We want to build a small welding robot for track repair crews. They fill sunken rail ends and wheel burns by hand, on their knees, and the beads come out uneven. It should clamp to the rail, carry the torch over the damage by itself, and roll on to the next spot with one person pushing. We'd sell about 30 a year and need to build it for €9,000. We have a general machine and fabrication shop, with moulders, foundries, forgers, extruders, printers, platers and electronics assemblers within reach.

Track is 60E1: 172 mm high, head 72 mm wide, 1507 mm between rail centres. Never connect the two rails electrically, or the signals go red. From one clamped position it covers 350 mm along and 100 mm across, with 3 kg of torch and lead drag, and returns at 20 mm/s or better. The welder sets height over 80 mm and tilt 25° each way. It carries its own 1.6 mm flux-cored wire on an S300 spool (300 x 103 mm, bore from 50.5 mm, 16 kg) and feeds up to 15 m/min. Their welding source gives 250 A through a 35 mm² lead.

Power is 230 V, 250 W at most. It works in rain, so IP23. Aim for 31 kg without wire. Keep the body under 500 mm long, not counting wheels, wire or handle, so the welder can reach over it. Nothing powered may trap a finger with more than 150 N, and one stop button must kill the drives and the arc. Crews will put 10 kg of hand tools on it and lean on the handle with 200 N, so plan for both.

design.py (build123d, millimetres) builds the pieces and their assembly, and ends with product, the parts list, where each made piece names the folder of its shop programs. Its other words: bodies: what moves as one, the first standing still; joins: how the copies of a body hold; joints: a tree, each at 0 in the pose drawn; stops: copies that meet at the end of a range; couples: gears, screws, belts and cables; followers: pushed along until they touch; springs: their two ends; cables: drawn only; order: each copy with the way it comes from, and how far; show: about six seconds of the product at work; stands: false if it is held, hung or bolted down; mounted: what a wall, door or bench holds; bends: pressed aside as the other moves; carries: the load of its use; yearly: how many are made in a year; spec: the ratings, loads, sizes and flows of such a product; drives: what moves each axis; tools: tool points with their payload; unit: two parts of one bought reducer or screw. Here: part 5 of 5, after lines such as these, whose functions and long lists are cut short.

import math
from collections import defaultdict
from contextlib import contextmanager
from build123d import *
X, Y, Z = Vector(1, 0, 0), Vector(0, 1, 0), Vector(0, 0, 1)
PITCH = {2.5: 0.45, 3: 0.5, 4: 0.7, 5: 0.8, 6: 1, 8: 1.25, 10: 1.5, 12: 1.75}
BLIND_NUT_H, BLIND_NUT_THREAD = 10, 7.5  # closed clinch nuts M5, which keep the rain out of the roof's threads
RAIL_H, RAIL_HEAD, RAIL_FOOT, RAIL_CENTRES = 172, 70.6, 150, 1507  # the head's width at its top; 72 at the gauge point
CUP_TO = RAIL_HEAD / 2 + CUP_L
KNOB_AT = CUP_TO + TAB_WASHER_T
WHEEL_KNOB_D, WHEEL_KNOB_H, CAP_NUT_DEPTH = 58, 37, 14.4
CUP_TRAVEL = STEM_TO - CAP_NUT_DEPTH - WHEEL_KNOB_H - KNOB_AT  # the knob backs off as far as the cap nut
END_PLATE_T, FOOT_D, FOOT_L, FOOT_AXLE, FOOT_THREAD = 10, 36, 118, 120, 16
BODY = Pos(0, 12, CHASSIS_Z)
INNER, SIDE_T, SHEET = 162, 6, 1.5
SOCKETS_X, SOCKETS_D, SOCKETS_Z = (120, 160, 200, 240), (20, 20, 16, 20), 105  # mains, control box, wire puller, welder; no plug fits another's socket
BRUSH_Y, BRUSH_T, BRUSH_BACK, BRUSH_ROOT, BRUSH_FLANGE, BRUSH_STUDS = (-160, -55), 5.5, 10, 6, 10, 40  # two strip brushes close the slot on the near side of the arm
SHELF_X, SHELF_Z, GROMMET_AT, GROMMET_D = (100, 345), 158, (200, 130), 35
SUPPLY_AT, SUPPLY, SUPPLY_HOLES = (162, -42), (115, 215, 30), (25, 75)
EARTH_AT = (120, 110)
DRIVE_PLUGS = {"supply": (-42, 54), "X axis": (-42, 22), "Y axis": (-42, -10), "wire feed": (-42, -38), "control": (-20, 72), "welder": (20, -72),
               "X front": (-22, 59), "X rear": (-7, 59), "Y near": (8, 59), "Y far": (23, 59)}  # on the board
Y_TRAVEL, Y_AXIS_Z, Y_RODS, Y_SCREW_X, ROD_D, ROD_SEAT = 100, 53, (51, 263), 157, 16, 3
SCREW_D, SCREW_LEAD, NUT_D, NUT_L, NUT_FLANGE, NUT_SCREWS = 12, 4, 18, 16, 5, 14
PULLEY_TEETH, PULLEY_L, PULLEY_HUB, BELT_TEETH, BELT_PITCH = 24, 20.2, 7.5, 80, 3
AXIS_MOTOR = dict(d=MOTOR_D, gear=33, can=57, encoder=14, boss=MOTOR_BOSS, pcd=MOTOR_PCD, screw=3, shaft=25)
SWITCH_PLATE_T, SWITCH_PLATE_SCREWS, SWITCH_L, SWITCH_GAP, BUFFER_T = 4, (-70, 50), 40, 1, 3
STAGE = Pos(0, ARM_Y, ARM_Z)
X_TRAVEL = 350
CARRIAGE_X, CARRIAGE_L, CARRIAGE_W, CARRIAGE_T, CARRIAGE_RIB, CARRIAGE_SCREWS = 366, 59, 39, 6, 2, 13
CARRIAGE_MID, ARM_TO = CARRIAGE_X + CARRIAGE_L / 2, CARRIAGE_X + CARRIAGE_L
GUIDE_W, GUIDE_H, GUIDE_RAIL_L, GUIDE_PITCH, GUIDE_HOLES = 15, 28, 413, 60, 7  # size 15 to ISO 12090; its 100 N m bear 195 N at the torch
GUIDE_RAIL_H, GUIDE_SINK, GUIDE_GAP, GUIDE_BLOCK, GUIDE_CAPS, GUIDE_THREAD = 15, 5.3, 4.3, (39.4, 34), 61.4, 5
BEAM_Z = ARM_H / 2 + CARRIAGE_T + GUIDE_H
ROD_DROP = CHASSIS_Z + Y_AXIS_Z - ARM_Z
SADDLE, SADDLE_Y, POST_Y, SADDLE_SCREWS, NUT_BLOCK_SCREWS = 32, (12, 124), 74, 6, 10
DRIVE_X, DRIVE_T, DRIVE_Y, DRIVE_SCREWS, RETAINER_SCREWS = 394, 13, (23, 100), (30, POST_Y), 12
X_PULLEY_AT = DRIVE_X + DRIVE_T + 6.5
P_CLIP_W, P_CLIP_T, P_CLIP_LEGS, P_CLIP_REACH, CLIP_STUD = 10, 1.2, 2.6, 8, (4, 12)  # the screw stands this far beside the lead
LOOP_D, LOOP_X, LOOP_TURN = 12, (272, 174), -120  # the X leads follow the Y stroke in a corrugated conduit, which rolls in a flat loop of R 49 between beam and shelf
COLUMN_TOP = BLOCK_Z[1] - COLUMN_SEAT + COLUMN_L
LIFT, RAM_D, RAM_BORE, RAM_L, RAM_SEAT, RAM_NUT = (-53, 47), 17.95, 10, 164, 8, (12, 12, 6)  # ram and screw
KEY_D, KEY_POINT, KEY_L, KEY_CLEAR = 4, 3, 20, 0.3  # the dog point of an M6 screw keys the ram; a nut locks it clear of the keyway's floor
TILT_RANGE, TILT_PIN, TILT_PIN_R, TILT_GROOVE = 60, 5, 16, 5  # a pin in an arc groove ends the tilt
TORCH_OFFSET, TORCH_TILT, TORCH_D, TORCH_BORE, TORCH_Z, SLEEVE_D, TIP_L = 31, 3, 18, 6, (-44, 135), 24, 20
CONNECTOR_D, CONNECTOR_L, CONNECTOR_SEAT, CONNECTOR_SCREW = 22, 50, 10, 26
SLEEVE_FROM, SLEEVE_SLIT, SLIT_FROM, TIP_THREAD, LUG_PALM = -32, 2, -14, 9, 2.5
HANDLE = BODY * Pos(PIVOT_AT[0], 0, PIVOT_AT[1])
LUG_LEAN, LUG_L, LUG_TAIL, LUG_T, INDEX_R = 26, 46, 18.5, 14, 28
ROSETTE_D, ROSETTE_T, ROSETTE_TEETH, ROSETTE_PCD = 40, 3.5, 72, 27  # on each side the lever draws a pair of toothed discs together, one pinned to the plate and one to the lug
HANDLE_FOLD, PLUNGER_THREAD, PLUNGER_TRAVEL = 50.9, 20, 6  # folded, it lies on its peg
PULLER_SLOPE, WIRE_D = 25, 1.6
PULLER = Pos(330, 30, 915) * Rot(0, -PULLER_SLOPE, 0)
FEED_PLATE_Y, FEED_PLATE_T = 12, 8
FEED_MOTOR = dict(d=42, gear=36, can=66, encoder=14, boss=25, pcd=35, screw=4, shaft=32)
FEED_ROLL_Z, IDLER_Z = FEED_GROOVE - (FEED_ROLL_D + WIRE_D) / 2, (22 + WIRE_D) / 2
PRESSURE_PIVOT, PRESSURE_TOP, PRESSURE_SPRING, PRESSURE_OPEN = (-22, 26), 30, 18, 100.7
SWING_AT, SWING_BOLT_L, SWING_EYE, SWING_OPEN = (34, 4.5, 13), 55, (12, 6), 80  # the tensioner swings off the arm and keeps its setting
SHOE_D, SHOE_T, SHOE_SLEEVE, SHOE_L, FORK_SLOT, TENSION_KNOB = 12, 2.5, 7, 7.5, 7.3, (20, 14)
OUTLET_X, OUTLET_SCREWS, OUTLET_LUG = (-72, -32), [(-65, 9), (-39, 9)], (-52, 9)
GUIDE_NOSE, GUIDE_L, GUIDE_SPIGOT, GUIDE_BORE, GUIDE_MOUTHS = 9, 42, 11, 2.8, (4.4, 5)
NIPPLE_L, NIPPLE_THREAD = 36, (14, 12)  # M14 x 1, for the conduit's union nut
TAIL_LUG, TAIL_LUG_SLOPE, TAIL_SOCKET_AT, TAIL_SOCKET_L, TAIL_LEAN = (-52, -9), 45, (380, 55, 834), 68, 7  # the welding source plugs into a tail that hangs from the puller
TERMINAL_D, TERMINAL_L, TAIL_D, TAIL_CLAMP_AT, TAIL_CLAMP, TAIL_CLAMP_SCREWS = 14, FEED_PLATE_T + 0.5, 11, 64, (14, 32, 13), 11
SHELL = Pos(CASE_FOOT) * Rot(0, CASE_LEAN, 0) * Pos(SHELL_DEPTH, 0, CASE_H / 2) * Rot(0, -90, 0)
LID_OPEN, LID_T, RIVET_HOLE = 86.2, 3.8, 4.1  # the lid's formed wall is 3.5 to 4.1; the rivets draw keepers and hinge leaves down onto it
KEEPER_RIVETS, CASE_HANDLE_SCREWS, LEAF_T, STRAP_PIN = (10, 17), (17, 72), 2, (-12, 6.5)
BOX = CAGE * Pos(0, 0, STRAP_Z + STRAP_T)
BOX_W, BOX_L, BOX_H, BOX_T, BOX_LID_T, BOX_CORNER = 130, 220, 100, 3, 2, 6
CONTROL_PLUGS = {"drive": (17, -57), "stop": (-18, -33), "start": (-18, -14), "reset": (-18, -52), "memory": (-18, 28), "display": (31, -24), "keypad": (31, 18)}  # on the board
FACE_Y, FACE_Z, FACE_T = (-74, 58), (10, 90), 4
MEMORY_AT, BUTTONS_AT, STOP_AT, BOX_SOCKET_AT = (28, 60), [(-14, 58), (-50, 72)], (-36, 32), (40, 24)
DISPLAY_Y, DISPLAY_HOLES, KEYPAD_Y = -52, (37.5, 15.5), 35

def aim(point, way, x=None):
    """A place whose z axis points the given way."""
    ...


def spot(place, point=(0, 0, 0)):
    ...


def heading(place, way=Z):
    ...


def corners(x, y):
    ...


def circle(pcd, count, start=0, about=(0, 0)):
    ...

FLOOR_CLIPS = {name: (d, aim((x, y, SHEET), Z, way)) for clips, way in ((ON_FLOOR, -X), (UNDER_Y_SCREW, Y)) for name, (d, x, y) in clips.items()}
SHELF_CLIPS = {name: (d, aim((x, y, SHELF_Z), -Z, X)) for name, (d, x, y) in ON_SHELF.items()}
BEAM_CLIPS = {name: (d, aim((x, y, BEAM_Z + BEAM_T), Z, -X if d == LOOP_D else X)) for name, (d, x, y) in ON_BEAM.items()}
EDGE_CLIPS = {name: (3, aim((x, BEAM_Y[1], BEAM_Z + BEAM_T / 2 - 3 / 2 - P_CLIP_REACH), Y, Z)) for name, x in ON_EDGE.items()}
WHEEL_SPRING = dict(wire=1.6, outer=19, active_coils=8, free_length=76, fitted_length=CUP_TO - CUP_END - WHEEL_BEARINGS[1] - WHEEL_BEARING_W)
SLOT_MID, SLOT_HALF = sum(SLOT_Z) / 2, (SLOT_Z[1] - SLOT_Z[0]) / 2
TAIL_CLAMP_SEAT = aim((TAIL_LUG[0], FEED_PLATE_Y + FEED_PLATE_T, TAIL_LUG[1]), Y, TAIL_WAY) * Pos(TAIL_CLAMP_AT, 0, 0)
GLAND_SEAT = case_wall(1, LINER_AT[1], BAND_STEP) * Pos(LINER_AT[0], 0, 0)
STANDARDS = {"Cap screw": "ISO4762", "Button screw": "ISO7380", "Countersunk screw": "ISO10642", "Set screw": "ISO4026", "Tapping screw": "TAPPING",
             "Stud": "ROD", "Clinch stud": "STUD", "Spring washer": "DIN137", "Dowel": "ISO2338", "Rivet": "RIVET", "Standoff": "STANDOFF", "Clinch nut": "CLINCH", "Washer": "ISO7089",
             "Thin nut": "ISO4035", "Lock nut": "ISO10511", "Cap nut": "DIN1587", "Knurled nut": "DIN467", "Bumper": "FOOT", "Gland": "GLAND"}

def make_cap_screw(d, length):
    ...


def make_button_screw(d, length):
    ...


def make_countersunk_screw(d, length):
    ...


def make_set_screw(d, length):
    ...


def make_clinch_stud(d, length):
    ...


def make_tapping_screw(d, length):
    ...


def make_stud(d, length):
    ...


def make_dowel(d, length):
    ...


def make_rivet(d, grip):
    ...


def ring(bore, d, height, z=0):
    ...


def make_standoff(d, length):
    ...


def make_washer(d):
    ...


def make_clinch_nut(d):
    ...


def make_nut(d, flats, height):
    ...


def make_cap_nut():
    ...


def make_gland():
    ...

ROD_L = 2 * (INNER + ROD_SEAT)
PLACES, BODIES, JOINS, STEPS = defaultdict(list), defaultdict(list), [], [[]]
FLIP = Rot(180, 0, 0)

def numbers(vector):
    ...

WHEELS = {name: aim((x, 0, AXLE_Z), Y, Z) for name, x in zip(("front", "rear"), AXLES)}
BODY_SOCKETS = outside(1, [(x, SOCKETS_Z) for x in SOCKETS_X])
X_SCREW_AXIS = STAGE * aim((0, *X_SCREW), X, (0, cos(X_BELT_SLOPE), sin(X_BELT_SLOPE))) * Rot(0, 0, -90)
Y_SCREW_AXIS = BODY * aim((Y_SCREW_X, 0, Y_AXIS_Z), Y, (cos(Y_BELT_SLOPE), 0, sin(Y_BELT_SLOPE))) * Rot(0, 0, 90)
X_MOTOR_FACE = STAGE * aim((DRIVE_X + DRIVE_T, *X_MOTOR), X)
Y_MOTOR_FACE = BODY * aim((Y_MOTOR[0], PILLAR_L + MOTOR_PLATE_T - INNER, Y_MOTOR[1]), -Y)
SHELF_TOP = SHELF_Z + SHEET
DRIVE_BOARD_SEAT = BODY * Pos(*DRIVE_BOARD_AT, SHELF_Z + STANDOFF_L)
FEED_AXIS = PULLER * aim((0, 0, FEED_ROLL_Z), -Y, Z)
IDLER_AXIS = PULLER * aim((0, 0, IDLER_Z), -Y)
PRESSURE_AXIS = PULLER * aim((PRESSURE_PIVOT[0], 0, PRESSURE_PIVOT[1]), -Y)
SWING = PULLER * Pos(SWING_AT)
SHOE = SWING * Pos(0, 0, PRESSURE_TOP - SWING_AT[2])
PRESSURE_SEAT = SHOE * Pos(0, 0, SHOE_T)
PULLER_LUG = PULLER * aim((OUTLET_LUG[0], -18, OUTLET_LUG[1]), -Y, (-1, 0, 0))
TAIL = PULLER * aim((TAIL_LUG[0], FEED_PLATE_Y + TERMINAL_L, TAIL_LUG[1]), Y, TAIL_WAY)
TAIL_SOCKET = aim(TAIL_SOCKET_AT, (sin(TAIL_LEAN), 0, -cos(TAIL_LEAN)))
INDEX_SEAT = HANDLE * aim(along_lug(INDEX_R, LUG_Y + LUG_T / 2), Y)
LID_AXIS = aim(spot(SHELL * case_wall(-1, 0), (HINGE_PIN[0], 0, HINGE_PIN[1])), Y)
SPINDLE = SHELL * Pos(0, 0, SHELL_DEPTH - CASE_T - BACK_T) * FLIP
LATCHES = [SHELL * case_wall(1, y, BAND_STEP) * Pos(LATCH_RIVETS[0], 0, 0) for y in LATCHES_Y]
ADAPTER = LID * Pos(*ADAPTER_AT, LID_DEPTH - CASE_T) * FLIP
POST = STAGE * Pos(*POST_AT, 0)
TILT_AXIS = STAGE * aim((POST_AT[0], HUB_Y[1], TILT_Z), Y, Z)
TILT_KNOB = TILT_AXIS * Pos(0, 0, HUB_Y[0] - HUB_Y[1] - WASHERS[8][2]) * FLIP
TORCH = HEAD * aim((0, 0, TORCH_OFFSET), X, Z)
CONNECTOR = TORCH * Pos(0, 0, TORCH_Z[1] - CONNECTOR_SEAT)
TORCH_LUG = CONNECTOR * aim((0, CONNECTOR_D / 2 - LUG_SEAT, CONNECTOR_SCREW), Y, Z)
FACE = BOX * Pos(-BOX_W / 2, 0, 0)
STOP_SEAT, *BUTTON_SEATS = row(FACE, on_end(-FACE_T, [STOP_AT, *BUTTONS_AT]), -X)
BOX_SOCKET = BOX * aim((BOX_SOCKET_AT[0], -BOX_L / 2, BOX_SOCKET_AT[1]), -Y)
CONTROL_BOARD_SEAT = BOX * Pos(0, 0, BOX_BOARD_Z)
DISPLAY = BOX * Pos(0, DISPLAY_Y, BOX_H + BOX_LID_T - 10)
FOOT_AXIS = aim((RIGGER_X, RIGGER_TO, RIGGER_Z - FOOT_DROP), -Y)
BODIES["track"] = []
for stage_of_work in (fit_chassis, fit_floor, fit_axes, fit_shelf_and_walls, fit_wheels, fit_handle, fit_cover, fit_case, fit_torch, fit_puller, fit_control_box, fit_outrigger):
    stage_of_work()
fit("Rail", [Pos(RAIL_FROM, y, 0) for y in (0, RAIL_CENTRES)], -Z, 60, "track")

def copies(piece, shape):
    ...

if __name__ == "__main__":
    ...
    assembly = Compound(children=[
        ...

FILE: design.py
        *copies("Button screw M4x6", make_button_screw(4, 6)),  # Button screw M4x6
        *copies("Button screw M4x8", make_button_screw(4, 8)),  # Button screw M4x8
        *copies("Button screw M4x10", make_button_screw(4, 10)),  # Button screw M4x10
        *copies("Button screw M4x14", make_button_screw(4, 14)),  # Button screw M4x14
        *copies("Button screw M5x6", make_button_screw(5, 6)),  # Button screw M5x6
        *copies("Button screw M5x8", make_button_screw(5, 8)),  # Button screw M5x8
        *copies("Button screw M5x10", make_button_screw(5, 10)),  # Button screw M5x10
        *copies("Button screw M5x12", make_button_screw(5, 12)),  # Button screw M5x12
        *copies("Button screw M5x16", make_button_screw(5, 16)),  # Button screw M5x16
        *copies("Button screw M5x25", make_button_screw(5, 25)),  # Button screw M5x25
        *copies("Button screw M5x30", make_button_screw(5, 30)),  # Button screw M5x30
        *copies("Button screw M6x12", make_button_screw(6, 12)),  # Button screw M6x12
        *copies("Button screw M6x25", make_button_screw(6, 25)),  # Button screw M6x25
        *copies("Cap nut M12", make_cap_nut()),  # Cap nut M12
        *copies("Cap screw M2.5x6", make_cap_screw(2.5, 6)),  # Cap screw M2.5x6
        *copies("Cap screw M3x10", make_cap_screw(3, 10)),  # Cap screw M3x10
        *copies("Cap screw M4x12", make_cap_screw(4, 12)),  # Cap screw M4x12
        *copies("Cap screw M4x16", make_cap_screw(4, 16)),  # Cap screw M4x16
        *copies("Cap screw M4x20", make_cap_screw(4, 20)),  # Cap screw M4x20
        *copies("Cap screw M4x25", make_cap_screw(4, 25)),  # Cap screw M4x25
        *copies("Cap screw M5x12", make_cap_screw(5, 12)),  # Cap screw M5x12
        *copies("Cap screw M5x16", make_cap_screw(5, 16)),  # Cap screw M5x16
        *copies("Cap screw M5x20", make_cap_screw(5, 20)),  # Cap screw M5x20
        *copies("Cap screw M5x25", make_cap_screw(5, 25)),  # Cap screw M5x25
        *copies("Cap screw M5x30", make_cap_screw(5, 30)),  # Cap screw M5x30
        *copies("Cap screw M6x10", make_cap_screw(6, 10)),  # Cap screw M6x10
        *copies("Cap screw M6x16", make_cap_screw(6, 16)),  # Cap screw M6x16
        *copies("Cap screw M6x25", make_cap_screw(6, 25)),  # Cap screw M6x25
        *copies("Cap screw M6x80", make_cap_screw(6, 80)),  # Cap screw M6x80
        *copies("Cap screw M8x20", make_cap_screw(8, 20)),  # Cap screw M8x20
        *copies("Cap screw M10x25", make_cap_screw(10, 25)),  # Cap screw M10x25
        *copies("Clinch nut M4", make_clinch_nut(4)),  # Clinch nut M4
        *copies("Clinch nut M5", make_clinch_nut(5)),  # Clinch nut M5
        *copies("Clinch nut M6", make_clinch_nut(6)),  # Clinch nut M6
        *copies("Clinch stud M3x8", make_clinch_stud(3, 8)),  # Clinch stud M3x8
        *copies("Clinch stud M4x12", make_clinch_stud(*CLIP_STUD)),  # Clinch stud M4x12
        *copies("Countersunk screw M4x14", make_countersunk_screw(4, 14)),  # Countersunk screw M4x14
        *copies("Countersunk screw M5x12", make_countersunk_screw(5, 12)),  # Countersunk screw M5x12
        *copies("Dowel 2.5x8", make_dowel(2.5, 8)),  # Dowel 2.5x8
        *copies("Dowel 4x10", make_dowel(4, 10)),  # Dowel 4x10
        *copies("Dowel 5x10", make_dowel(5, 10)),  # Dowel 5x10
        *copies("Dowel 5x12", make_dowel(5, 12)),  # Dowel 5x12
        *copies("Dowel 5x20", make_dowel(5, 20)),  # Dowel 5x20
        *copies("Dowel 8x20", make_dowel(8, 20)),  # Dowel 8x20
        *copies("Gland M16", make_gland()),  # Gland M16
        *copies("Gland nut", make_nut(16, 20, 4)),  # Gland nut
        *copies("Lock nut M3", make_nut(3, 5.5, 4)),  # Lock nut M3
        *copies("Lock nut M4", make_nut(4, 7, 5)),  # Lock nut M4
        *copies("Lock nut M5", make_nut(5, 8, 6.2)),  # Lock nut M5
        *copies("Lock nut M8", make_nut(8, 13, 9.2)),  # Lock nut M8
        *copies("Lock nut M10", make_nut(10, 16, 11.4)),  # Lock nut M10
        *copies("Rivet 4x6", make_rivet(4, 6)),  # Rivet 4x6
        *copies("Rivet 6x8", make_rivet(6, 8)),  # Rivet 6x8
        *copies("Set screw M4x5", make_set_screw(4, 5)),  # Set screw M4x5
        *copies("Set screw M4x10", make_set_screw(4, 10)),  # Set screw M4x10
        *copies("Set screw M5x6", make_set_screw(5, 6)),  # Set screw M5x6
        *copies("Set screw M5x8", make_set_screw(5, 8)),  # Set screw M5x8
        *copies("Spring washer M6", ring(6.4, 12, 0.5)),  # Spring washer M6
        *copies("Standoff M2.5x10", make_standoff(2.5, 10)),  # Standoff M2.5x10
        *copies("Standoff M3x8", make_standoff(3, 8)),  # Standoff M3x8
        *copies("Stud M8x160", make_stud(8, 160)),  # Stud M8x160
        *copies("Tapping screw 2.9x9.5", make_tapping_screw(2.9, 9.5)),  # Tapping screw 2.9x9.5
        *copies("Tapping screw 2.9x13", make_tapping_screw(2.9, 13)),  # Tapping screw 2.9x13
        *copies("Thin nut M6", make_nut(6, 10, 3)),  # Thin nut M6
        *copies("Thin nut M8x1", make_nut(8, 13, 4)),  # Thin nut M8x1
        *copies("Thin nut M10", make_nut(10, 16, 5)),  # Thin nut M10
        *copies("Washer M4", make_washer(4)),  # Washer M4
        *copies("Washer M5", make_washer(5)),  # Washer M5
        *copies("Washer M6", make_washer(6)),  # Washer M6
        *copies("Washer M8", make_washer(8)),  # Washer M8
        *copies("Washer M10", make_washer(10)),  # Washer M10
    ])


# ============================================================ the product

ALU, SHEET_ALU, STAINLESS, TURNED_STAINLESS = "aluminium 6061-T6", "aluminium 5052-H32", "stainless steel 304", "stainless steel 303"
MADE = {
    (SHEET_ALU, "aluminium"): ["Chassis beam", "Front leg", "Rear leg", "Tray", "Floor pan", "Rear wall", "Shelf", "Shutter", "Back plate", "Case stay", "Index cover"],
    (SHEET_ALU, "black paint"): ["Front panel"],
    (SHEET_ALU, "#e0bc14 paint"): ["Cover"],
    (SHEET_ALU, "white paint"): ["Box lid", "Cage strap"],
    (ALU, "aluminium"): ["Axle boss", "Chassis spacer", "Stem collar", "Collar", "Handle stop", "Outrigger socket", "Socket collar", "Outrigger", "Outrigger end", "Tray clamp", "Near plate", "Far plate",
                         "Floor bar", "Rest peg", "Bearing cap", "Pulley cap", "Motor plate", "Motor pillar", "Switch plate", "Saddle", "Nut block", "Beam", "Nose plate",
                         "End stop", "Drive plate", "Carriage plate", "Arm end", "Post block", "Column", "Tilt hub", "Torch head", "Motor bracket", "Cage hook",
                         "Case wedge", "Spool spindle", "Socket plate", "Arm block", "Stay boss"],
    (ALU, "black paint"): ["Pressure arm", "Cage clip"],
    (ALU, "white paint"): ["Cage post"],
    ("aluminium 6061-T4", "white paint"): ["Cage half"],
    (STAINLESS, "stainless steel"): ["Arm", "Tab washer", "Brake washer", "Bearing retainer", "Ram", "Handle loop", "Handle brace", "Handle lug"],
    (TURNED_STAINLESS, "stainless steel"): ["Wheel roller", "Roll pin", "Arm bush", "Case stud", "Torch ferrule"],
    ("stainless steel 420", "stainless steel"): ["Wheel stem", "Pivot bush"],
    ("steel C45", "blackened steel"): ["Feed roll"],
    ("steel C45", "nickel"): ["Wheel cup"],
    ("spring steel", "steel"): ["Wheel spring", "Pressure spring", "Brake spring"],
    ("brass C360", "brass"): ["Column cap", "Ram nut", "Torch connector", "Wire guide", "Outlet nipple", "Terminal sleeve"],
    ("brass C360", "nickel"): ["Outlet block"],
    ("copper", "copper"): ["Torch tube"],
    ("phenolic laminate", "#5a3a22 plastic"): ["Insulating bush", "Thrust washer"],
    ("PPS-GF40", "#5a3a22 plastic"): ["Torch sleeve"],
    ("phenolic laminate", "black plastic"): ["Feed plate", "Inlet block", "Roll hub", "Tail clamp"],
    ("phenolic laminate", "#a89c6c plastic"): ["Puller mount", "Mount cap"],
    ("acetal (POM)", "black plastic"): ["Outrigger roller", "Arm guide", "Tension shoe"],
    ("rubber EPDM", "black rubber"): ["Slot wiper", "Buffer ring", "Lid gasket"],
    ("ABS", "black plastic"): ["Case shell", "Case lid"],
    ("PA12", "black plastic"): ["Spool hub", "Spool keeper", "Coil adapter", "Roll guard"],
    ("PA12", "white plastic"): ["Control box"],
    ("FR4", "green"): ["Drive board", "Control board"],
}


def thread(male, d, start, end, at=(0, 0), pitch=None):
    """A thread along z."""
    return {"male": male, "d": d, "pitch": pitch or PITCH[d], "from": [*numbers(at)[:2], start], "to": [*numbers(at)[:2], end]}


def bought(name, material, finish, grams, *threads, **more):
    return {"bought": name, "material": material, "finish": finish, "grams": grams, **({"threads": list(threads)} if threads else {}), **more}


def motor_threads(size):
    return [thread(False, size["screw"], 0, -7, at) for at in circle(size["pcd"], 4, 45)]


def pulley(bore):
    return bought(f"timing pulley HTD 3M, {PULLEY_TEETH} teeth, 9 mm belt, bore {bore}", "aluminium 6061", "aluminium", 14,
                  {"male": False, "d": 4, "pitch": PITCH[4], "from": [bore / 2, 0, PULLEY_HUB / 2], "to": [8, 0, PULLEY_HUB / 2]})


def thumb_screw(length):
    return bought(f"knurled thumb screw M5 x {length}, with collar, head 20 x 11.5", TURNED_STAINLESS, "blackened steel", 16, thread(True, 5, 0, -length))


AXIS_MOTOR_NAME = "planetary gear motor 36 mm, 24 V, 420 rpm, 0.45 N m, 1.2 A, with encoder"
FEED_MOTOR_NAME = "planetary gear motor 42 mm, 24 V, 200 rpm, 1.5 N m, 2.2 A, with encoder"
GUIDE_NAME = f"profile rail and carriage 15, standard, {GUIDE_RAIL_L} long, 11.4 kN"
SCREW_NAME = "{} lead screw Tr12x4 P2, two starts, with flanged bronze nut, ends machined"
STOP_NAME, BUTTON_NAME = "mushroom emergency stop M16 x 1, sealed, latching, 2 NC, 24 V 3 A", "sealed push button M12 x 1, momentary, 24 V 2 A"
BRUSH_NAME = f"strip brush in a flanged aluminium holder, horsehair, trim {SLOT_HALF:g}, {BRUSH_Y[1] - BRUSH_Y[0]} long"
ROSETTE_NAME = f"pair of serrated locking discs {ROSETTE_D}, {ROSETTE_TEETH} face teeth, hardened, with pin holes"
PLUNGER_NAME, HINGE_NAME, LATCH_NAME = "index plunger M12x1.5, pin 6, travel 6, with rest position", "case hinge 60 x 40 x 2, black", "butterfly case latch with draw strap"

pieces = {name: {"folder": name.lower().replace(" ", "_"), "material": material, "finish": finish} for (material, finish), names in MADE.items() for name in names}
for name in PLACES:
    family, _, size = name.rpartition(" ")
    if family in STANDARDS and name not in pieces:
        pieces[name] = {"bought": f"{STANDARDS[family]} {size}", **({"finish": "black rubber"} if family == "Bumper" else {} if family == "Gland" else {"finish": "stainless steel"})}
    elif name.startswith("Bearing") and name.endswith("ring"):
        pieces[name] = {"bought": f"BEARING {name.split()[1]}"}
    elif family == "Clamping lever":
        stud = int(size[3:])
        pieces[name] = bought(f"adjustable clamping lever M8 x {stud}, lever 63 mm", "pa6 and steel", "black plastic", 45, thread(True, 8, 0, -stud))
    elif family == "P-clip":
        pieces[name] = bought(f"nylon P-clip {size} mm, {P_CLIP_W} wide, M4, black", "pa6", "black plastic", round(0.35 + 0.05 * int(size), 2), flexible=True)
    elif family == "Star knob":
        stud = int(size[3:])
        pieces[name] = bought(f"star knob 50 with stud M8 x {stud}, DIN 6336", "pa6 and steel", "black plastic", 38 + stud // 3, thread(True, 8, 0, -stud))
pieces |= {
    "Rail": bought("rail 60E1", "steel", "#5c4a40 steel", 96000, prop=True),
    "Wire": bought("flux-cored wire 1.6 mm", "steel", "steel", 2, prop=True),
    "Wire spool": bought("spool S300 with flux-cored wire", "plastic and steel", "dark grey plastic", 16000, prop=True),
    "Wheel knob": bought("star knob 58, M12 through bush", "pa6 and brass", "black plastic", 62, thread(False, 12, 0, WHEEL_KNOB_H)),
    "Tee handle": bought("T handle 72, M8 bush", "pa6 and brass", "black plastic", 32, thread(False, 8, 0, 24)),
    "Thumb screw": thumb_screw(20),
    "Stay screw": thumb_screw(12),
    "Blind nut": bought("blind self-clinching nut M5, closed end", STAINLESS, "stainless steel", 2, thread(False, 5, -0.9, BLIND_NUT_THREAD)),
    "Key screw": bought(f"set screw with dog point M6 x {KEY_L}, ISO 4028, 45H", "alloy steel 45H", "zinc steel", 3, thread(True, 6, 0, KEY_POINT - KEY_L)),
    "Swing bolt": bought(f"swing bolt DIN 444 B, M5 x {SWING_BOLT_L}, long thread", STAINLESS, "stainless steel", 12, thread(True, 5, 25, SWING_BOLT_L)),
    "Tension knob": bought("fluted plastic knob 20, M5 through bush", "pa6 and brass", "black plastic", 6, thread(False, 5, 0, TENSION_KNOB[1])),
    "Gland nut": bought("lock nut for cable gland M16 x 1.5, 20 across flats", "brass, nickel plated", "nickel", 3, thread(False, 16, 0, 4, pitch=1.5)),
    "Brush holder": bought(BRUSH_NAME, "aluminium", "black metal", 20),
    "Bristles": bought(BRUSH_NAME, "horsehair", "black plastic", 2, flexible=True),
    "Front seal": bought("self-adhesive EPDM foam tape 12 x 5, cut to 138", "foam", "black foam", 1),
    "Rear seal": bought("self-adhesive EPDM foam tape 12 x 5, cut to 127", "foam", "black foam", 1),
    "Shim pack": bought("shim rings 13 x 19, DIN 988, a pack of 0.1 to 1.2 to suit", "steel", "steel", 0.7),
    "Shoulder screw": bought("shoulder screw 12 x 120, M10, ISO 7379, 12.9", "alloy steel 12.9", "blackened steel", 130, thread(True, 10, 0, -FOOT_THREAD)),
    "Axle washer": bought("heavy washer DIN 7349 M12, 13 x 30 x 6", STAINLESS, "stainless steel", 27),
    "Yoke spacer": bought("aluminium spacer 5.3 x 15 x 3", "aluminium", "aluminium", 1.3),
    "Shim ring": bought("spacer ring 8 x 10.4 x 2", "steel", "steel", 0.5),
    "Axis motor": bought(AXIS_MOTOR_NAME, "steel and zinc", "grey zinc steel", 380, *motor_threads(AXIS_MOTOR)),
    "Axis motor shaft": bought(AXIS_MOTOR_NAME, "steel C45", "steel", 12),
    "Feed motor": bought(FEED_MOTOR_NAME, "steel and zinc", "black paint", 660, *motor_threads(FEED_MOTOR)),
    "Feed motor shaft": bought(FEED_MOTOR_NAME, "steel C45", "steel", 14),
    "Pulley": pulley(8),
    "X screw pulley": pulley(6),
    "Belt": bought("timing belt round-tooth 3 mm, 9 wide, endless, 240 long, 80 teeth", "rubber", "black rubber", 5),
    "X lead screw": bought(SCREW_NAME.format("X"), "steel C45", "steel", 290, thread(True, 8, DRIVE_X + DRIVE_T + 0.5, X_PULLEY_AT, pitch=1)),
    "X lead nut": bought(SCREW_NAME.format("X"), "bronze", "bronze", 45),
    "Y lead screw": bought(SCREW_NAME.format("Y"), "steel C45", "steel", 225),
    "Y lead nut": bought(SCREW_NAME.format("Y"), "bronze", "bronze", 45),
    "Guide rod": bought(f"hardened shaft {ROD_D} h6 x {ROD_L}, 60 HRC, ends tapped M5", "hardened shaft steel", "ground steel", 516, thread(False, 5, 0, 14), thread(False, 5, ROD_L, ROD_L - 14)),
    "Ball bush": bought("compact linear ball bush KH1630, 16 x 24 x 30, sealed, 890 N", "bearing steel", "ground steel", 28),
    "Guide rail": bought(GUIDE_NAME, "bearing steel", "ground steel", 599),
    "Guide carriage": bought(GUIDE_NAME, "bearing steel", "ground steel", 180, *[thread(False, 4, GUIDE_H, GUIDE_H - GUIDE_THREAD, at) for at in corners(CARRIAGE_SCREWS, CARRIAGE_SCREWS)]),
    "Limit switch": bought(f"inductive sensor M8 x 1 x {SWITCH_L}, 10 to 30 V, 2 mm on all metals", "brass, nickel plated", "nickel", 14, thread(True, 8, 1, SWITCH_L - 1, pitch=1)),
    "Power supply": bought("enclosed power supply 27 V 250 W, 9.3 A, 110 to 240 V AC, fused, 215 x 115 x 30", "aluminium", "aluminium", 680,
                           *[thread(False, 4, 0, 5, at) for at in corners(*SUPPLY_HOLES)]),
    "Grommet": bought("rubber grommet for a 35 mm hole, 35 x 28, 1.5 mm panel", "rubber", "black rubber", 5),
    "Earth lug": bought("crimp lug 1.5 mm2, M4", "copper, tinned", "tin", 1),
    "Welding lug": bought("crimp lug 35 mm2, M6", "copper, tinned", "tin", 9),
    "Panel socket": bought("sealed circular connector M20, panel socket, 8 poles, keyed, 250 V, 10 A", "brass, nickel plated", "nickel", 24, thread(True, 20, 0, -12, pitch=1.5), thread(True, 18, 3.5, 12, pitch=1)),
    "Mains inlet": bought("sealed push-pull mains inlet M20, 2 poles and earth, 250 V, 10 A", "pa6", "black plastic", 16, thread(True, 20, 0, -12, pitch=1.5)),
    "Welder socket": bought("sealed push-pull socket M20, 4 poles, 60 V, 5 A", "brass, nickel plated", "nickel", 24, thread(True, 20, 0, -12, pitch=1.5)),
    "Cable plug": bought("sealed circular connector M20, cable plug, 8 poles, keyed, 250 V, 10 A", "zinc alloy, nickel plated", "dark grey metal", 40, thread(False, 18, 3.5, 12, pitch=1)),
    "Puller socket": bought("sealed circular connector M16, panel socket, 6 poles, keyed, 125 V, 5 A", "brass, nickel plated", "nickel", 16, thread(True, 16, 0, -12, pitch=1.5), thread(True, 14, 3.5, 12, pitch=1)),
    "Puller plug": bought("sealed circular connector M16, cable plug, 6 poles, keyed, 125 V, 5 A", "zinc alloy, nickel plated", "dark grey metal", 28, thread(False, 14, 3.5, 12, pitch=1)),
    "Socket nut": bought("panel nut M20 x 1.5, 24 across flats", "brass, nickel plated", "nickel", 6, thread(False, 20, 0, 4, pitch=1.5)),
    "Welding socket": bought("welding cable socket 35 to 50 mm2, 300 A, in a rubber boot", "brass and rubber", "black rubber", 110),
    "Memory socket": bought("sealed USB panel socket M20 with cap", "pa6", "black plastic", 18, thread(True, 20, 0, -10, pitch=1.5)),
    "Stop switch": bought(STOP_NAME, "pa6", "black plastic", 11, thread(True, 16, 0, -10, pitch=1)),
    "Stop button": bought(STOP_NAME, "pa6", "red plastic", 6),
    "Push switch": bought(BUTTON_NAME, "brass", "black metal", 5, thread(True, 12, 0, -10, pitch=1)),
    "Push button": bought(BUTTON_NAME, "brass", "black metal", 1),
    "Display": bought("character LCD 1602 with I2C adapter, 16 x 2, 80 x 36, 5 V", "glass and epoxy board", "dark grey plastic", 38),
    "Keypad": bought("membrane keypad 4 x 4, 70 x 77, self-adhesive", "PET", "light grey plastic", 7),
    "Index plunger": bought(PLUNGER_NAME, "zinc steel", "zinc steel", 18, thread(True, 12, -1, -PLUNGER_THREAD, pitch=1.5)),
    "Index pin": bought(PLUNGER_NAME, "steel pin with a pa6 knob", "black plastic", 16),
    "Fixed rosette": bought(ROSETTE_NAME, "steel", "blackened steel", 28),
    "Handle rosette": bought(ROSETTE_NAME, "steel", "blackened steel", 28),
    "Grip": bought("foam grip tape", "foam", "black foam", 20),
    "Grip band": bought("band clamp 30 x 26, stainless", STAINLESS, "stainless steel", 12, flexible=True),
    "Contact tip": bought("contact tip M8 for 1.6 mm wire", "copper", "copper", 11, thread(True, 8, 0, TIP_THREAD)),
    "Torch liner": bought("spiral steel liner 2.2 x 5.5 for 1.6 mm wire, cut to 170", "steel", "steel", 20),
    "Fixed leaf": bought(HINGE_NAME, "steel", "black paint", 28),
    "Lid leaf": bought(HINGE_NAME, "steel", "black paint", 22),
    "Latch": bought(LATCH_NAME, "steel", "chrome", 40),
    "Latch strap": bought(LATCH_NAME, "steel", "black paint", 14),
    "Latch keeper": bought("keeper for butterfly case latch", "steel", "chrome", 12),
    "Case handle": bought("case handle 144, M5 inserts", "pa6", "black plastic", 55, *[thread(False, 5, 0, 12, (0, y)) for y in (-CASE_HANDLE_SCREWS[1], CASE_HANDLE_SCREWS[1])]),
}

pieces["Ram nut"]["threads"] = [thread(False, 8, -RAM_NUT[1], RAM_NUT[2])]
pieces["Far plate"]["threads"] = [{"male": False, "d": d, "pitch": 1.5, "from": [x, 0, SOCKETS_Z], "to": [x, SIDE_T, SOCKETS_Z]} for x, d in zip(SOCKETS_X, SOCKETS_D)]


def joint(kind, name, on, place, span=None, moves=None, **more):
    """A joint about or along the z axis of a place."""
    return {"name": name, "type": kind, "on": on, "moves": moves or name, "at": numbers(spot(place)), "axis": numbers(heading(place)), **({"range": span} if span else {}), **more}


def either_way(travel):
    return [-travel / 2, travel / 2]


KNOB_TURN = 360 * CUP_TRAVEL / PITCH[12]
SHOE_DROP = PRESSURE_TOP - SWING_AT[2] - SHOE_L - SWING_EYE[0] / 2
LIFT_TURNS = [-360 * z / PITCH[8] for z in LIFT[::-1]]
joints = [
    joint("slide", "roll", "track", aim((0, 0, RAIL_H), X), either_way(300), "frame", lifts_off=True, after={"front knob": 360, "rear knob": 360}),
    joint("slide", "Y", "frame", STAGE * aim((Y_SCREW_X, POST_Y, ROD_DROP), Y), either_way(Y_TRAVEL), "Y stage"),
    joint("slide", "X", "Y stage", STAGE * aim((CARRIAGE_MID, 0, BEAM_Z - GUIDE_RAIL_H / 2), -X), [0, X_TRAVEL], "arm"),
    joint("hinge", "Y screw", "frame", Y_SCREW_AXIS),
    joint("hinge", "Y motor", "frame", Y_MOTOR_FACE),
    joint("hinge", "X screw", "Y stage", X_SCREW_AXIS * Pos(0, 0, DRIVE_X)),
    joint("hinge", "X motor", "Y stage", X_MOTOR_FACE),
    joint("hinge", "lift screw", "arm", POST * Pos(0, 0, COLUMN_TOP), LIFT_TURNS),
    joint("slide", "torch height", "arm", POST, list(LIFT), "ram"),
    joint("hinge", "torch tilt", "ram", TILT_AXIS, [a - TORCH_TILT for a in either_way(TILT_RANGE)], "torch", holds_by=["Torch head-1", "Tilt hub-1"], after={"tilt knob": 90}),
    joint("screw", "tilt knob", "torch", TILT_KNOB, [0, 3600], pitch=PITCH[8], comes_out=True),
    # with the arm drawn in it is locked at the stowed hole; to lay it on its peg, the arm runs out first
    joint("hinge", "handle", "frame", HANDLE * aim((0, 0, 0), -Y), [-LUG_LEAN, HANDLE_FOLD], holds_by=["Fixed rosette-1", "Handle rosette-1"], after={"index pin": PLUNGER_TRAVEL, "X": 200}),
    joint("slide", "index pin", "handle", INDEX_SEAT, [0, PLUNGER_TRAVEL]),
    joint("hinge", "tail", "handle", aim(TAIL_SOCKET_AT, Y), slack=True),
    joint("hinge", "wire feed", "handle", FEED_AXIS),
    joint("hinge", "tensioner", "handle", SWING * aim((0, 0, 0), Y), [0, SWING_OPEN], holds_by=["Tension shoe-1", "Pressure arm-1"]),
    joint("slide", "shoe", "tensioner", SHOE, [-SHOE_DROP, 1.5]),
    joint("hinge", "pressure arm", "handle", PRESSURE_AXIS, [0, PRESSURE_OPEN], after={"tensioner": SWING_OPEN}),
    joint("hinge", "idler", "pressure arm", IDLER_AXIS),
    joint("hinge", "spool", "frame", SPINDLE, holds_by=["Spool hub-1", "Spool spindle-1"]),
    joint("hinge", "lid", "frame", LID_AXIS, [-LID_OPEN, 0], holds_by="hand", after={"latch 1": 12, "latch 2": 12}),
    joint("slide", "coil adapter", "frame", ADAPTER, [0, 420], loose=True),
    joint("hinge", "outrigger roller", "frame", FOOT_AXIS * Pos(0, 0, FOOT_AXLE / 2)),
    joint("slide", "stop button", "frame", STOP_SEAT * FLIP, [0, 4]),
    *[joint("slide", f"button {k}", "frame", seat * FLIP, [0, 1.5]) for k, seat in enumerate(BUTTON_SEATS, 1)],
    *[joint("hinge", f"latch {k}", "frame", latch * aim((STRAP_PIN[0], 0, STRAP_PIN[1]), Y), [0, 12], holds_by=[f"Latch-{k}", f"Latch strap-{k}"]) for k, latch in enumerate(LATCHES, 1)],
]
for name, axle in WHEELS.items():
    joints += [joint("hinge", f"{name} wheel", "frame", axle),
               # knob and cup stand on the 60E1 head, which ends their range; off the rail they close to a gap of 60
               joint("screw", f"{name} knob", "frame", axle * Pos(0, 0, KNOB_AT), [0, KNOB_TURN], pitch=PITCH[12]),
               joint("slide", f"{name} washer", "frame", axle * Pos(0, 0, CUP_TO), [0, CUP_TRAVEL]),
               joint("slide", f"{name} cup", "frame", axle * Pos(0, 0, RAIL_HEAD / 2), [0, CUP_TRAVEL])]


def spring(copy, place, length, start, end):
    return {"copy": copy, "from": [start, numbers(spot(place))], "to": [end, numbers(spot(place, (0, 0, length)))]}


def via(body, frame, *points):
    return [[body, numbers(spot(frame, p))] for p in points]


def port(body, frame, point, way):
    return [[body, numbers(spot(frame, point)), numbers(heading(frame, Vector(way)))]]


def cable(d, finish, *runs):
    return {"d": d, "finish": f"{finish} rubber", "through": sum(runs, [])}


def up_to_board(place, plug):
    """From under the shelf through a place in the grommet, and over onto a plug of the drive board."""
    x, y = circle(19, 8, 0, GROMMET_AT)[place] if place < 8 else circle(5, 2, 0, GROMMET_AT)[place - 8]
    end = spot(BODY.inverse() * DRIVE_BOARD_SEAT, DRIVE_PLUGS[plug])
    high = SHELF_Z + 44 + 2 * place
    return (port("frame", BODY, (x, y, SHELF_Z - 6), Z) + port("frame", BODY, (x, y, SHELF_Z + 18), Z) + via("frame", BODY, ((x + end.X) / 2, (y + end.Y) / 2, high))
            + port("frame", DRIVE_BOARD_SEAT, (*DRIVE_PLUGS[plug], 9), -Z))


def from_socket(k):
    return port("frame", BODY_SOCKETS[k], (0, 0, -16), -Z)


def down_to_control(plug, pin=0):
    return port("frame", CONTROL_BOARD_SEAT * Pos(0, pin, 0), (*CONTROL_PLUGS[plug], 9), -Z)


def clipped(body, clip, way, place=(0, 0)):
    """Through a clip of the body or of the stage, at a place beside and above its middle."""
    (d, seat), frame = clip, STAGE if body == "Y stage" else BODY
    return port(body, frame, spot(seat, (0, 0, d / 2 + P_CLIP_T)) + Vector(place[0], 0, place[1]), way)


def stage_loop(place=(0, 0)):
    """Along the conduit, from its clip on the beam to that under the shelf."""
    (moving, fixed), z = LOOP_X, SHELF_Z - P_CLIP_T - LOOP_D / 2 + place[1]
    radius = (moving - fixed) / 2
    return (clipped("Y stage", BEAM_CLIPS["conduit"], -Y, place) + port("frame", BODY, (fixed + radius, LOOP_TURN - place[0], z - 2), -X)
            + port("frame", BODY, (fixed - place[0], LOOP_TURN + radius, z - 1), Y) + clipped("frame", SHELF_CLIPS["conduit"], Y, (-place[0], place[1])))


def off_stage(place):
    """From the clip on the beam, which takes the pull, through the conduit and the clip behind it toward the grommet."""
    return (clipped("Y stage", BEAM_CLIPS["bundle"], -Y, place) + stage_loop(place) + clipped("frame", SHELF_CLIPS["bundle"], Y, (-place[0], place[1]))
            + via("frame", BODY, (GROMMET_AT[0] - 3 * place[0], GROMMET_AT[1] - 18, SHELF_Z - 26)))


def off_floor(place):
    """From the last clip on the floor up toward the grommet."""
    return clipped("frame", FLOOR_CLIPS["bundle"], Y, place) + via("frame", BODY, (GROMMET_AT[0] + 2 * place[0], GROMMET_AT[1] - 6, 30))


def motor_length(size):
    return size["gear"] + size["can"] + size["encoder"] + 4


WORLD = Location()
MOTOR_PLUG = (0, 0, -motor_length(AXIS_MOTOR))
SUPPLY_END = BODY * Pos(SUPPLY_AT[0], SUPPLY_AT[1] + SUPPLY[1] / 2 - 2, SHELF_TOP + 15)
SWITCHES = PLACES["Limit switch"]
TIP = (0, 0, TORCH_Z[0] - TIP_L)
THICK, LEFT, RIGHT = (0, -1.5), (-1.5, 2), (1.5, 2)  # where a motor's lead and two switch leads lie in a clip

# Rails and leads:
#   mains, 110 to 240 V, 2.5 A: inlet -> fused supply; its earth goes to a stud of its own on the shelf
#   27 V, 9.3 A: supply -> drive board J1, 6.3 A fuse -> stop relays K1 and K2 in series -> motor rail VM -> the three H bridges
#     each thin branch has its own fuse on the drive board: 1 A for the control cable, 0.5 A for the stop loop, 0.5 A for the limit switches
#   5 V, 1 A: a step-down module on each board, for processor, encoders, serial link and display
#   X motor and encoder: DRV8871 U2, J2
#   Y motor and encoder: DRV8871 U3, J3
#     a resistor limits each of these two to 0.53 A, 0.2 N m: 100 N with a dry screw and 145 N with a greased one,
#     under the 150 N that a finger bears between the torch and the front panel, or the arm guide and the slot's end
#   wire motor and encoder, which holds the wire speed and shows a stall: DRV8874 U4, 3.1 A, J4 -> puller socket -> handle
#   four limit switches, 27 V, NPN: J7 to J10; they switch 5 to 10 mm before the buffers and reference the encoders, which then watch the last of the stroke
#   welding source, J6 -> welder socket: the dry contact of relay K3 starts it, and optocoupler U8 reports the arc
#   stop button: one contact breaks the plus of K1's coil, the other the minus of K2's, through the control cable (J5: 27 V, 0 V, RS-485, three stop lines, reset).
#     VM then falls, which stops the motors and drops K3, so that the source switches off. Only the reset button brings VM back, and only if both relays have dropped
#   welding current, 250 A, 35 mm2: socket on the tail -> terminal sleeve -> outlet block -> welding cable -> torch; it returns by the rail.
#     Feed plate, inlet block, roll hub and tension shoe insulate motor and tensioner from it, and the mount insulates the handle
cables = [
    cable(6, "black", from_socket(0), via("frame", BODY, (140, 130, 106), (176, 128, 122)), port("frame", BODY, (190.5, 130, SHELF_Z - 4), Z), port("frame", BODY, (190.5, 130, SHELF_Z + 8), Z),
          via("frame", BODY, (172, 114, SHELF_Z + 32), (146, 92, SHELF_Z + 24)), port("frame", SUPPLY_END, (-28, 0, 0), -Y)),
    cable(2.8, "green", port("frame", SUPPLY_END, (-38, 0, 0), Y), port("frame", BODY, (EARTH_AT[0], EARTH_AT[1] - 12, SHELF_TOP + 2.1), Y)),
    cable(5, "red", port("frame", SUPPLY_END, (28, 0, 0), Y), via("frame", BODY, (200, 88, SHELF_Z + 32), (228, 82, SHELF_Z + 44)), port("frame", DRIVE_BOARD_SEAT, (*DRIVE_PLUGS["supply"], 11), -Z)),
    cable(6, "grey", from_socket(1), via("frame", BODY, (176, 138, 116)), up_to_board(3, "control")),
    cable(5, "black", from_socket(2), up_to_board(8, "wire feed")),
    cable(4, "grey", from_socket(3), via("frame", BODY, (224, 138, 116)), up_to_board(1, "welder")),

    # the Y leads are clipped to the floor, 45 under the lead screw, and the X leads to the beam, 65 above it
    cable(5, "black", port("frame", Y_MOTOR_FACE, MOTOR_PLUG, -Z), clipped("frame", FLOOR_CLIPS["motor"], Y), off_floor(THICK), up_to_board(6, "Y axis")),
    cable(3, "black", port("frame", SWITCHES[0], (0, 0, SWITCH_L), Z), via("frame", BODY, (121, -110, 38), (120, -94, 12)), clipped("frame", FLOOR_CLIPS["near"], Y),
          clipped("frame", FLOOR_CLIPS["middle"], Y), via("frame", BODY, (138, 62, 4), (186, 68, 4)), off_floor(RIGHT), up_to_board(5, "Y near")),
    cable(3, "black", port("frame", SWITCHES[1], (0, 0, SWITCH_L), Z), via("frame", BODY, (121, 85, 40), (126, 78, 12)), clipped("frame", FLOOR_CLIPS["far"], X),
          via("frame", BODY, (186, 78, 5)), off_floor(LEFT), up_to_board(9, "Y far")),
    cable(5, "black", port("Y stage", X_MOTOR_FACE, MOTOR_PLUG, -Z), via("Y stage", STAGE, (278, 122, 18), (272, 108, 46)), off_stage(THICK), up_to_board(0, "X axis")),
    cable(3, "black", port("Y stage", SWITCHES[2], (0, 0, SWITCH_L), Z), via("Y stage", STAGE, (30, 54, 74), (38, 76, 68), (54, 91, 48)), clipped("Y stage", EDGE_CLIPS["front"], X),
          clipped("Y stage", EDGE_CLIPS["middle"], X), via("Y stage", STAGE, (244, 93, 42), (266, 96, 55)), off_stage(LEFT), up_to_board(7, "X front")),
    cable(3, "black", port("Y stage", SWITCHES[3], (0, 0, SWITCH_L), Z), via("Y stage", STAGE, (371, 54, 74), (368, 76, 68), (360, 91, 48)), clipped("Y stage", EDGE_CLIPS["rear"], -X),
          via("Y stage", STAGE, (300, 93, 42), (278, 96, 55)), off_stage(RIGHT), up_to_board(2, "X rear")),
    cable(LOOP_D, "black", stage_loop()),

    # in the control box
    cable(5, "grey", port("frame", BOX_SOCKET, (0, 0, -16), -Z), via("frame", BOX, (34, -74, 36), (22, -62, 36)), down_to_control("drive")),
    *[cable(1.4, colour, port("frame", FACE, (28 - FACE_T, STOP_AT[0] + 3 * pole, STOP_AT[1]), X), down_to_control("stop", 2.5 * pole))
      for colour, pole in (("red", -1.5), ("red", -0.5), ("black", 0.5), ("black", 1.5))],
    cable(3, "black", port("frame", BUTTON_SEATS[0], (0, 0, -20), -Z), down_to_control("start")),
    cable(3, "black", port("frame", BUTTON_SEATS[1], (0, 0, -20), -Z), down_to_control("reset")),
    cable(4, "black", port("frame", FACE, (18, *MEMORY_AT), X), down_to_control("memory")),
    cable(4, "grey", port("frame", DISPLAY, (17, 7, -6.5), X), down_to_control("display")),
    cable(1, "grey", port("frame", BOX, (0, KEYPAD_Y - 32, BOX_H + BOX_LID_T), -Z), down_to_control("keypad")),
    cable(1.5, "black", port("frame", FACE, (-12, MEMORY_AT[0] + 6, MEMORY_AT[1] - 11), -Z), via("frame", FACE, (-14, 32, 16), (-14, 20, 2), (-12, 10, 18)), port("frame", FACE, (-6, MEMORY_AT[0] - 8, MEMORY_AT[1] - 11), Z)),

    # the control cable, coiled round the cage, and the wire motor's lead along the handle
    cable(8, "grey", port("frame", BOX_SOCKET, (0, 0, 48), Z),
          via("frame", WORLD, (334, -184, 586), (364, -176, 598), (360, -138, 606), (318, -116, 606), (240, -112, 598), (188, -100, 588), (158, -45, 574), (148, 20, 574), (165, 92, 590),
              (215, 128, 596), (320, 130, 596), (372, 108, 598), (380, 0, 604), (374, -88, 613), (330, -113, 616), (240, -112, 608), (184, -102, 597), (150, -45, 580), (139, 20, 581),
              (155, 96, 596), (176, 160, 582), (172, 228, 510), (162, 268, 430)), port("frame", BODY_SOCKETS[1], (0, 0, 48), -Z)),
    cable(6, "black", port("frame", BODY_SOCKETS[2], (0, 0, 48), Z), via("frame", WORLD, (235, 268, 392), (320, 276, 400), (380, 272, 450)),
          via("handle", WORLD, (352, 250, 540), (316, 258, 600), (248, 258, 700), (272, 244, 762), (314, 214, 806), (340, 190, 870)),
          port("handle", PULLER, (0, FEED_PLATE_Y + FEED_PLATE_T + motor_length(FEED_MOTOR), FEED_ROLL_Z), -Y)),

    # wire and welding current: spool, liner, puller, conduit and cable, torch
    cable(WIRE_D, "grey", via("frame", SHELL, (-14, 114, 50)), port("frame", SHELL * GLAND_SEAT, (0, 0, -8), Z)),
    cable(TAIL_D, "black", port("handle", TAIL, (25, 0, 5), X), port("handle", PULLER * TAIL_CLAMP_SEAT, (TAIL_CLAMP[0] / 2, 0, 5), X), port("tail", TAIL_SOCKET, (0, 0, 0), Z)),
    # the liner is 890 long, for the folded handle, and loops at R 130 or more
    cable(8, "black", port("frame", SHELL * GLAND_SEAT, (0, 0, -8), Z), port("frame", SHELL * GLAND_SEAT, (0, 0, 26), Z), via("frame", WORLD, (572, 246, 761), (632, 285, 903)),
          via("handle", WORLD, (630, 196, 1037), (531, 66, 1042)), port("handle", PULLER, (GUIDE_NOSE + GUIDE_L, 0, 0), -X)),
    # conduit and cable are 1200 and 1280 long, for the handle upright and the torch at the far end of all its ranges; with the arm in, their slack bows to the near side at R 115 and 90
    cable(11, "black", port("handle", PULLER, (OUTLET_X[0] - NIPPLE_L, 0, 0), -X), via("handle", WORLD, (97, -43, 841), (7, -249, 945), (-141, -317, 916)),
          via("arm", WORLD, (-204, -285, 811), (-145, -118, 663)), port("torch", CONNECTOR, (0, 0, CONNECTOR_L), -Z)),
    cable(15, "black", port("handle", PULLER_LUG, (25, 0, 5), X), via("handle", WORLD, (53, -177, 946), (-122, -368, 974), (-207, -347, 825)),
          via("arm", WORLD, (-169, -215, 699), (-143, -69, 596)), port("torch", TORCH_LUG, (25, 0, 5), -X)),
]

product = {
    "name": "Rail resurfacing robot",
    "yearly": 30,
    "pieces": pieces,
    "bodies": dict(BODIES),
    "joins": JOINS,
    "joints": joints,
    "stops": [{"joint": "Y", "at": -Y_TRAVEL / 2, "between": ["Saddle-1", "Buffer ring-1"]},
              {"joint": "Y", "at": Y_TRAVEL / 2, "between": ["Saddle-1", "Buffer ring-2"]},
              {"joint": "X", "at": 0, "between": ["Carriage plate-1", "Bumper 10x3-1"]},
              {"joint": "X", "at": X_TRAVEL, "between": ["Carriage plate-1", "Bumper 10x3-2"]},
              *[{"joint": "torch height", "at": z, "between": ["Ram-1", "Key screw-1"]} for z in LIFT],
              {"joint": "handle", "at": HANDLE_FOLD, "between": ["Handle loop-1", "Rest peg-1"]},
              {"joint": "handle", "at": -LUG_LEAN, "between": ["Handle lug-2", "Handle stop-1"]},
              *[{"joint": "torch tilt", "at": a - TORCH_TILT, "between": ["Dowel 5x12-1", "Tilt hub-1"]} for a in either_way(TILT_RANGE)],
              {"joint": "tensioner", "at": SWING_OPEN, "between": ["Tension shoe-1", "Inlet block-1"]},
              {"joint": "pressure arm", "at": PRESSURE_OPEN, "between": ["Pressure arm-1", "Outlet block-1"]},
              {"joint": "lid", "at": -LID_OPEN, "between": ["Case lid-1", "Case shell-1"]}],
    "couples": [{"follows": "X screw", "drive": "X", "ratio": 360 / SCREW_LEAD, "between": ["X lead screw-1", "X lead nut-1"], "unit": True},
                {"follows": "Y screw", "drive": "Y", "ratio": -360 / SCREW_LEAD, "between": ["Y lead screw-1", "Y lead nut-1"], "unit": True},
                {"follows": "X motor", "drive": "X screw", "between": ["Pulley-2", "X screw pulley-1"], "belt": "Belt-1"},
                {"follows": "Y motor", "drive": "Y screw", "between": ["Pulley-1", "Pulley-3"], "belt": "Belt-2"},
                {"follows": "torch height", "drive": "lift screw", "ratio": -PITCH[8] / 360, "between": ["Ram nut-1", "Stud M8x160-1"]}],
    "followers": [*[{"joint": f"{name} {body}", "between": [f"{piece}-{k}", f"{behind}-{k}"], "toward": 1} for k, name in enumerate(WHEELS, 1)
                    for body, piece, behind in (("washer", "Tab washer", "Wheel knob"), ("cup", "Wheel cup", "Tab washer"))],
                  {"joint": "shoe", "between": ["Tension shoe-1", "Pressure arm-1"], "toward": -1}],
    "bends": [["Bristles-1", "Arm guide-1"], ["Bristles-2", "Arm guide-1"]],
    "springs": [*[spring(f"Wheel spring-{k}", PLACES["Wheel spring"][k - 1], WHEEL_SPRING["fitted_length"], "frame", f"{name} cup") for k, name in enumerate(WHEELS, 1)],
                spring("Pressure spring-1", PRESSURE_SEAT, PRESSURE_SPRING, "shoe", "tensioner")],
    "drives": [{"joint": "X", "by": ["Axis motor-2", "Axis motor shaft-2"], "rated": 100, "peak": 145, "speed": 25},
               {"joint": "Y", "by": ["Axis motor-1", "Axis motor shaft-1"], "rated": 100, "peak": 145, "speed": 25},
               {"joint": "wire feed", "by": ["Feed motor-1", "Feed motor shaft-1"], "rated": 1.5, "peak": 2.1, "speed": 1200}],
    "tools": [{"on": "Contact tip-1", "at": numbers(spot(TORCH, TIP)), "payload_kg": 3}],
    "carries": [{"on": ["Spool spindle-1"], "newtons": 160}],
    "cables": cables,
    "stands": False,
    "mounted": ["Rail-1", "Rail-2"],  # fastened to the sleepers
    "order": STEPS[0],
    "show": [{"move": {"lift screw": 7200, "Y": -30}, "seconds": 1},
             {"move": {"X": X_TRAVEL, "wire feed": 720}, "seconds": 1.6, "steady": True},
             {"move": {"Y": 30, "wire feed": 1080}, "seconds": 0.6, "steady": True},
             {"move": {"X": 0, "wire feed": 1800}, "seconds": 1.6, "steady": True},
             {"move": {"lift screw": 0, "Y": 0}, "seconds": 1}],
    "spec": {"grams": 31000, "volts": 230, "watts": 250, "ip": 23},
}
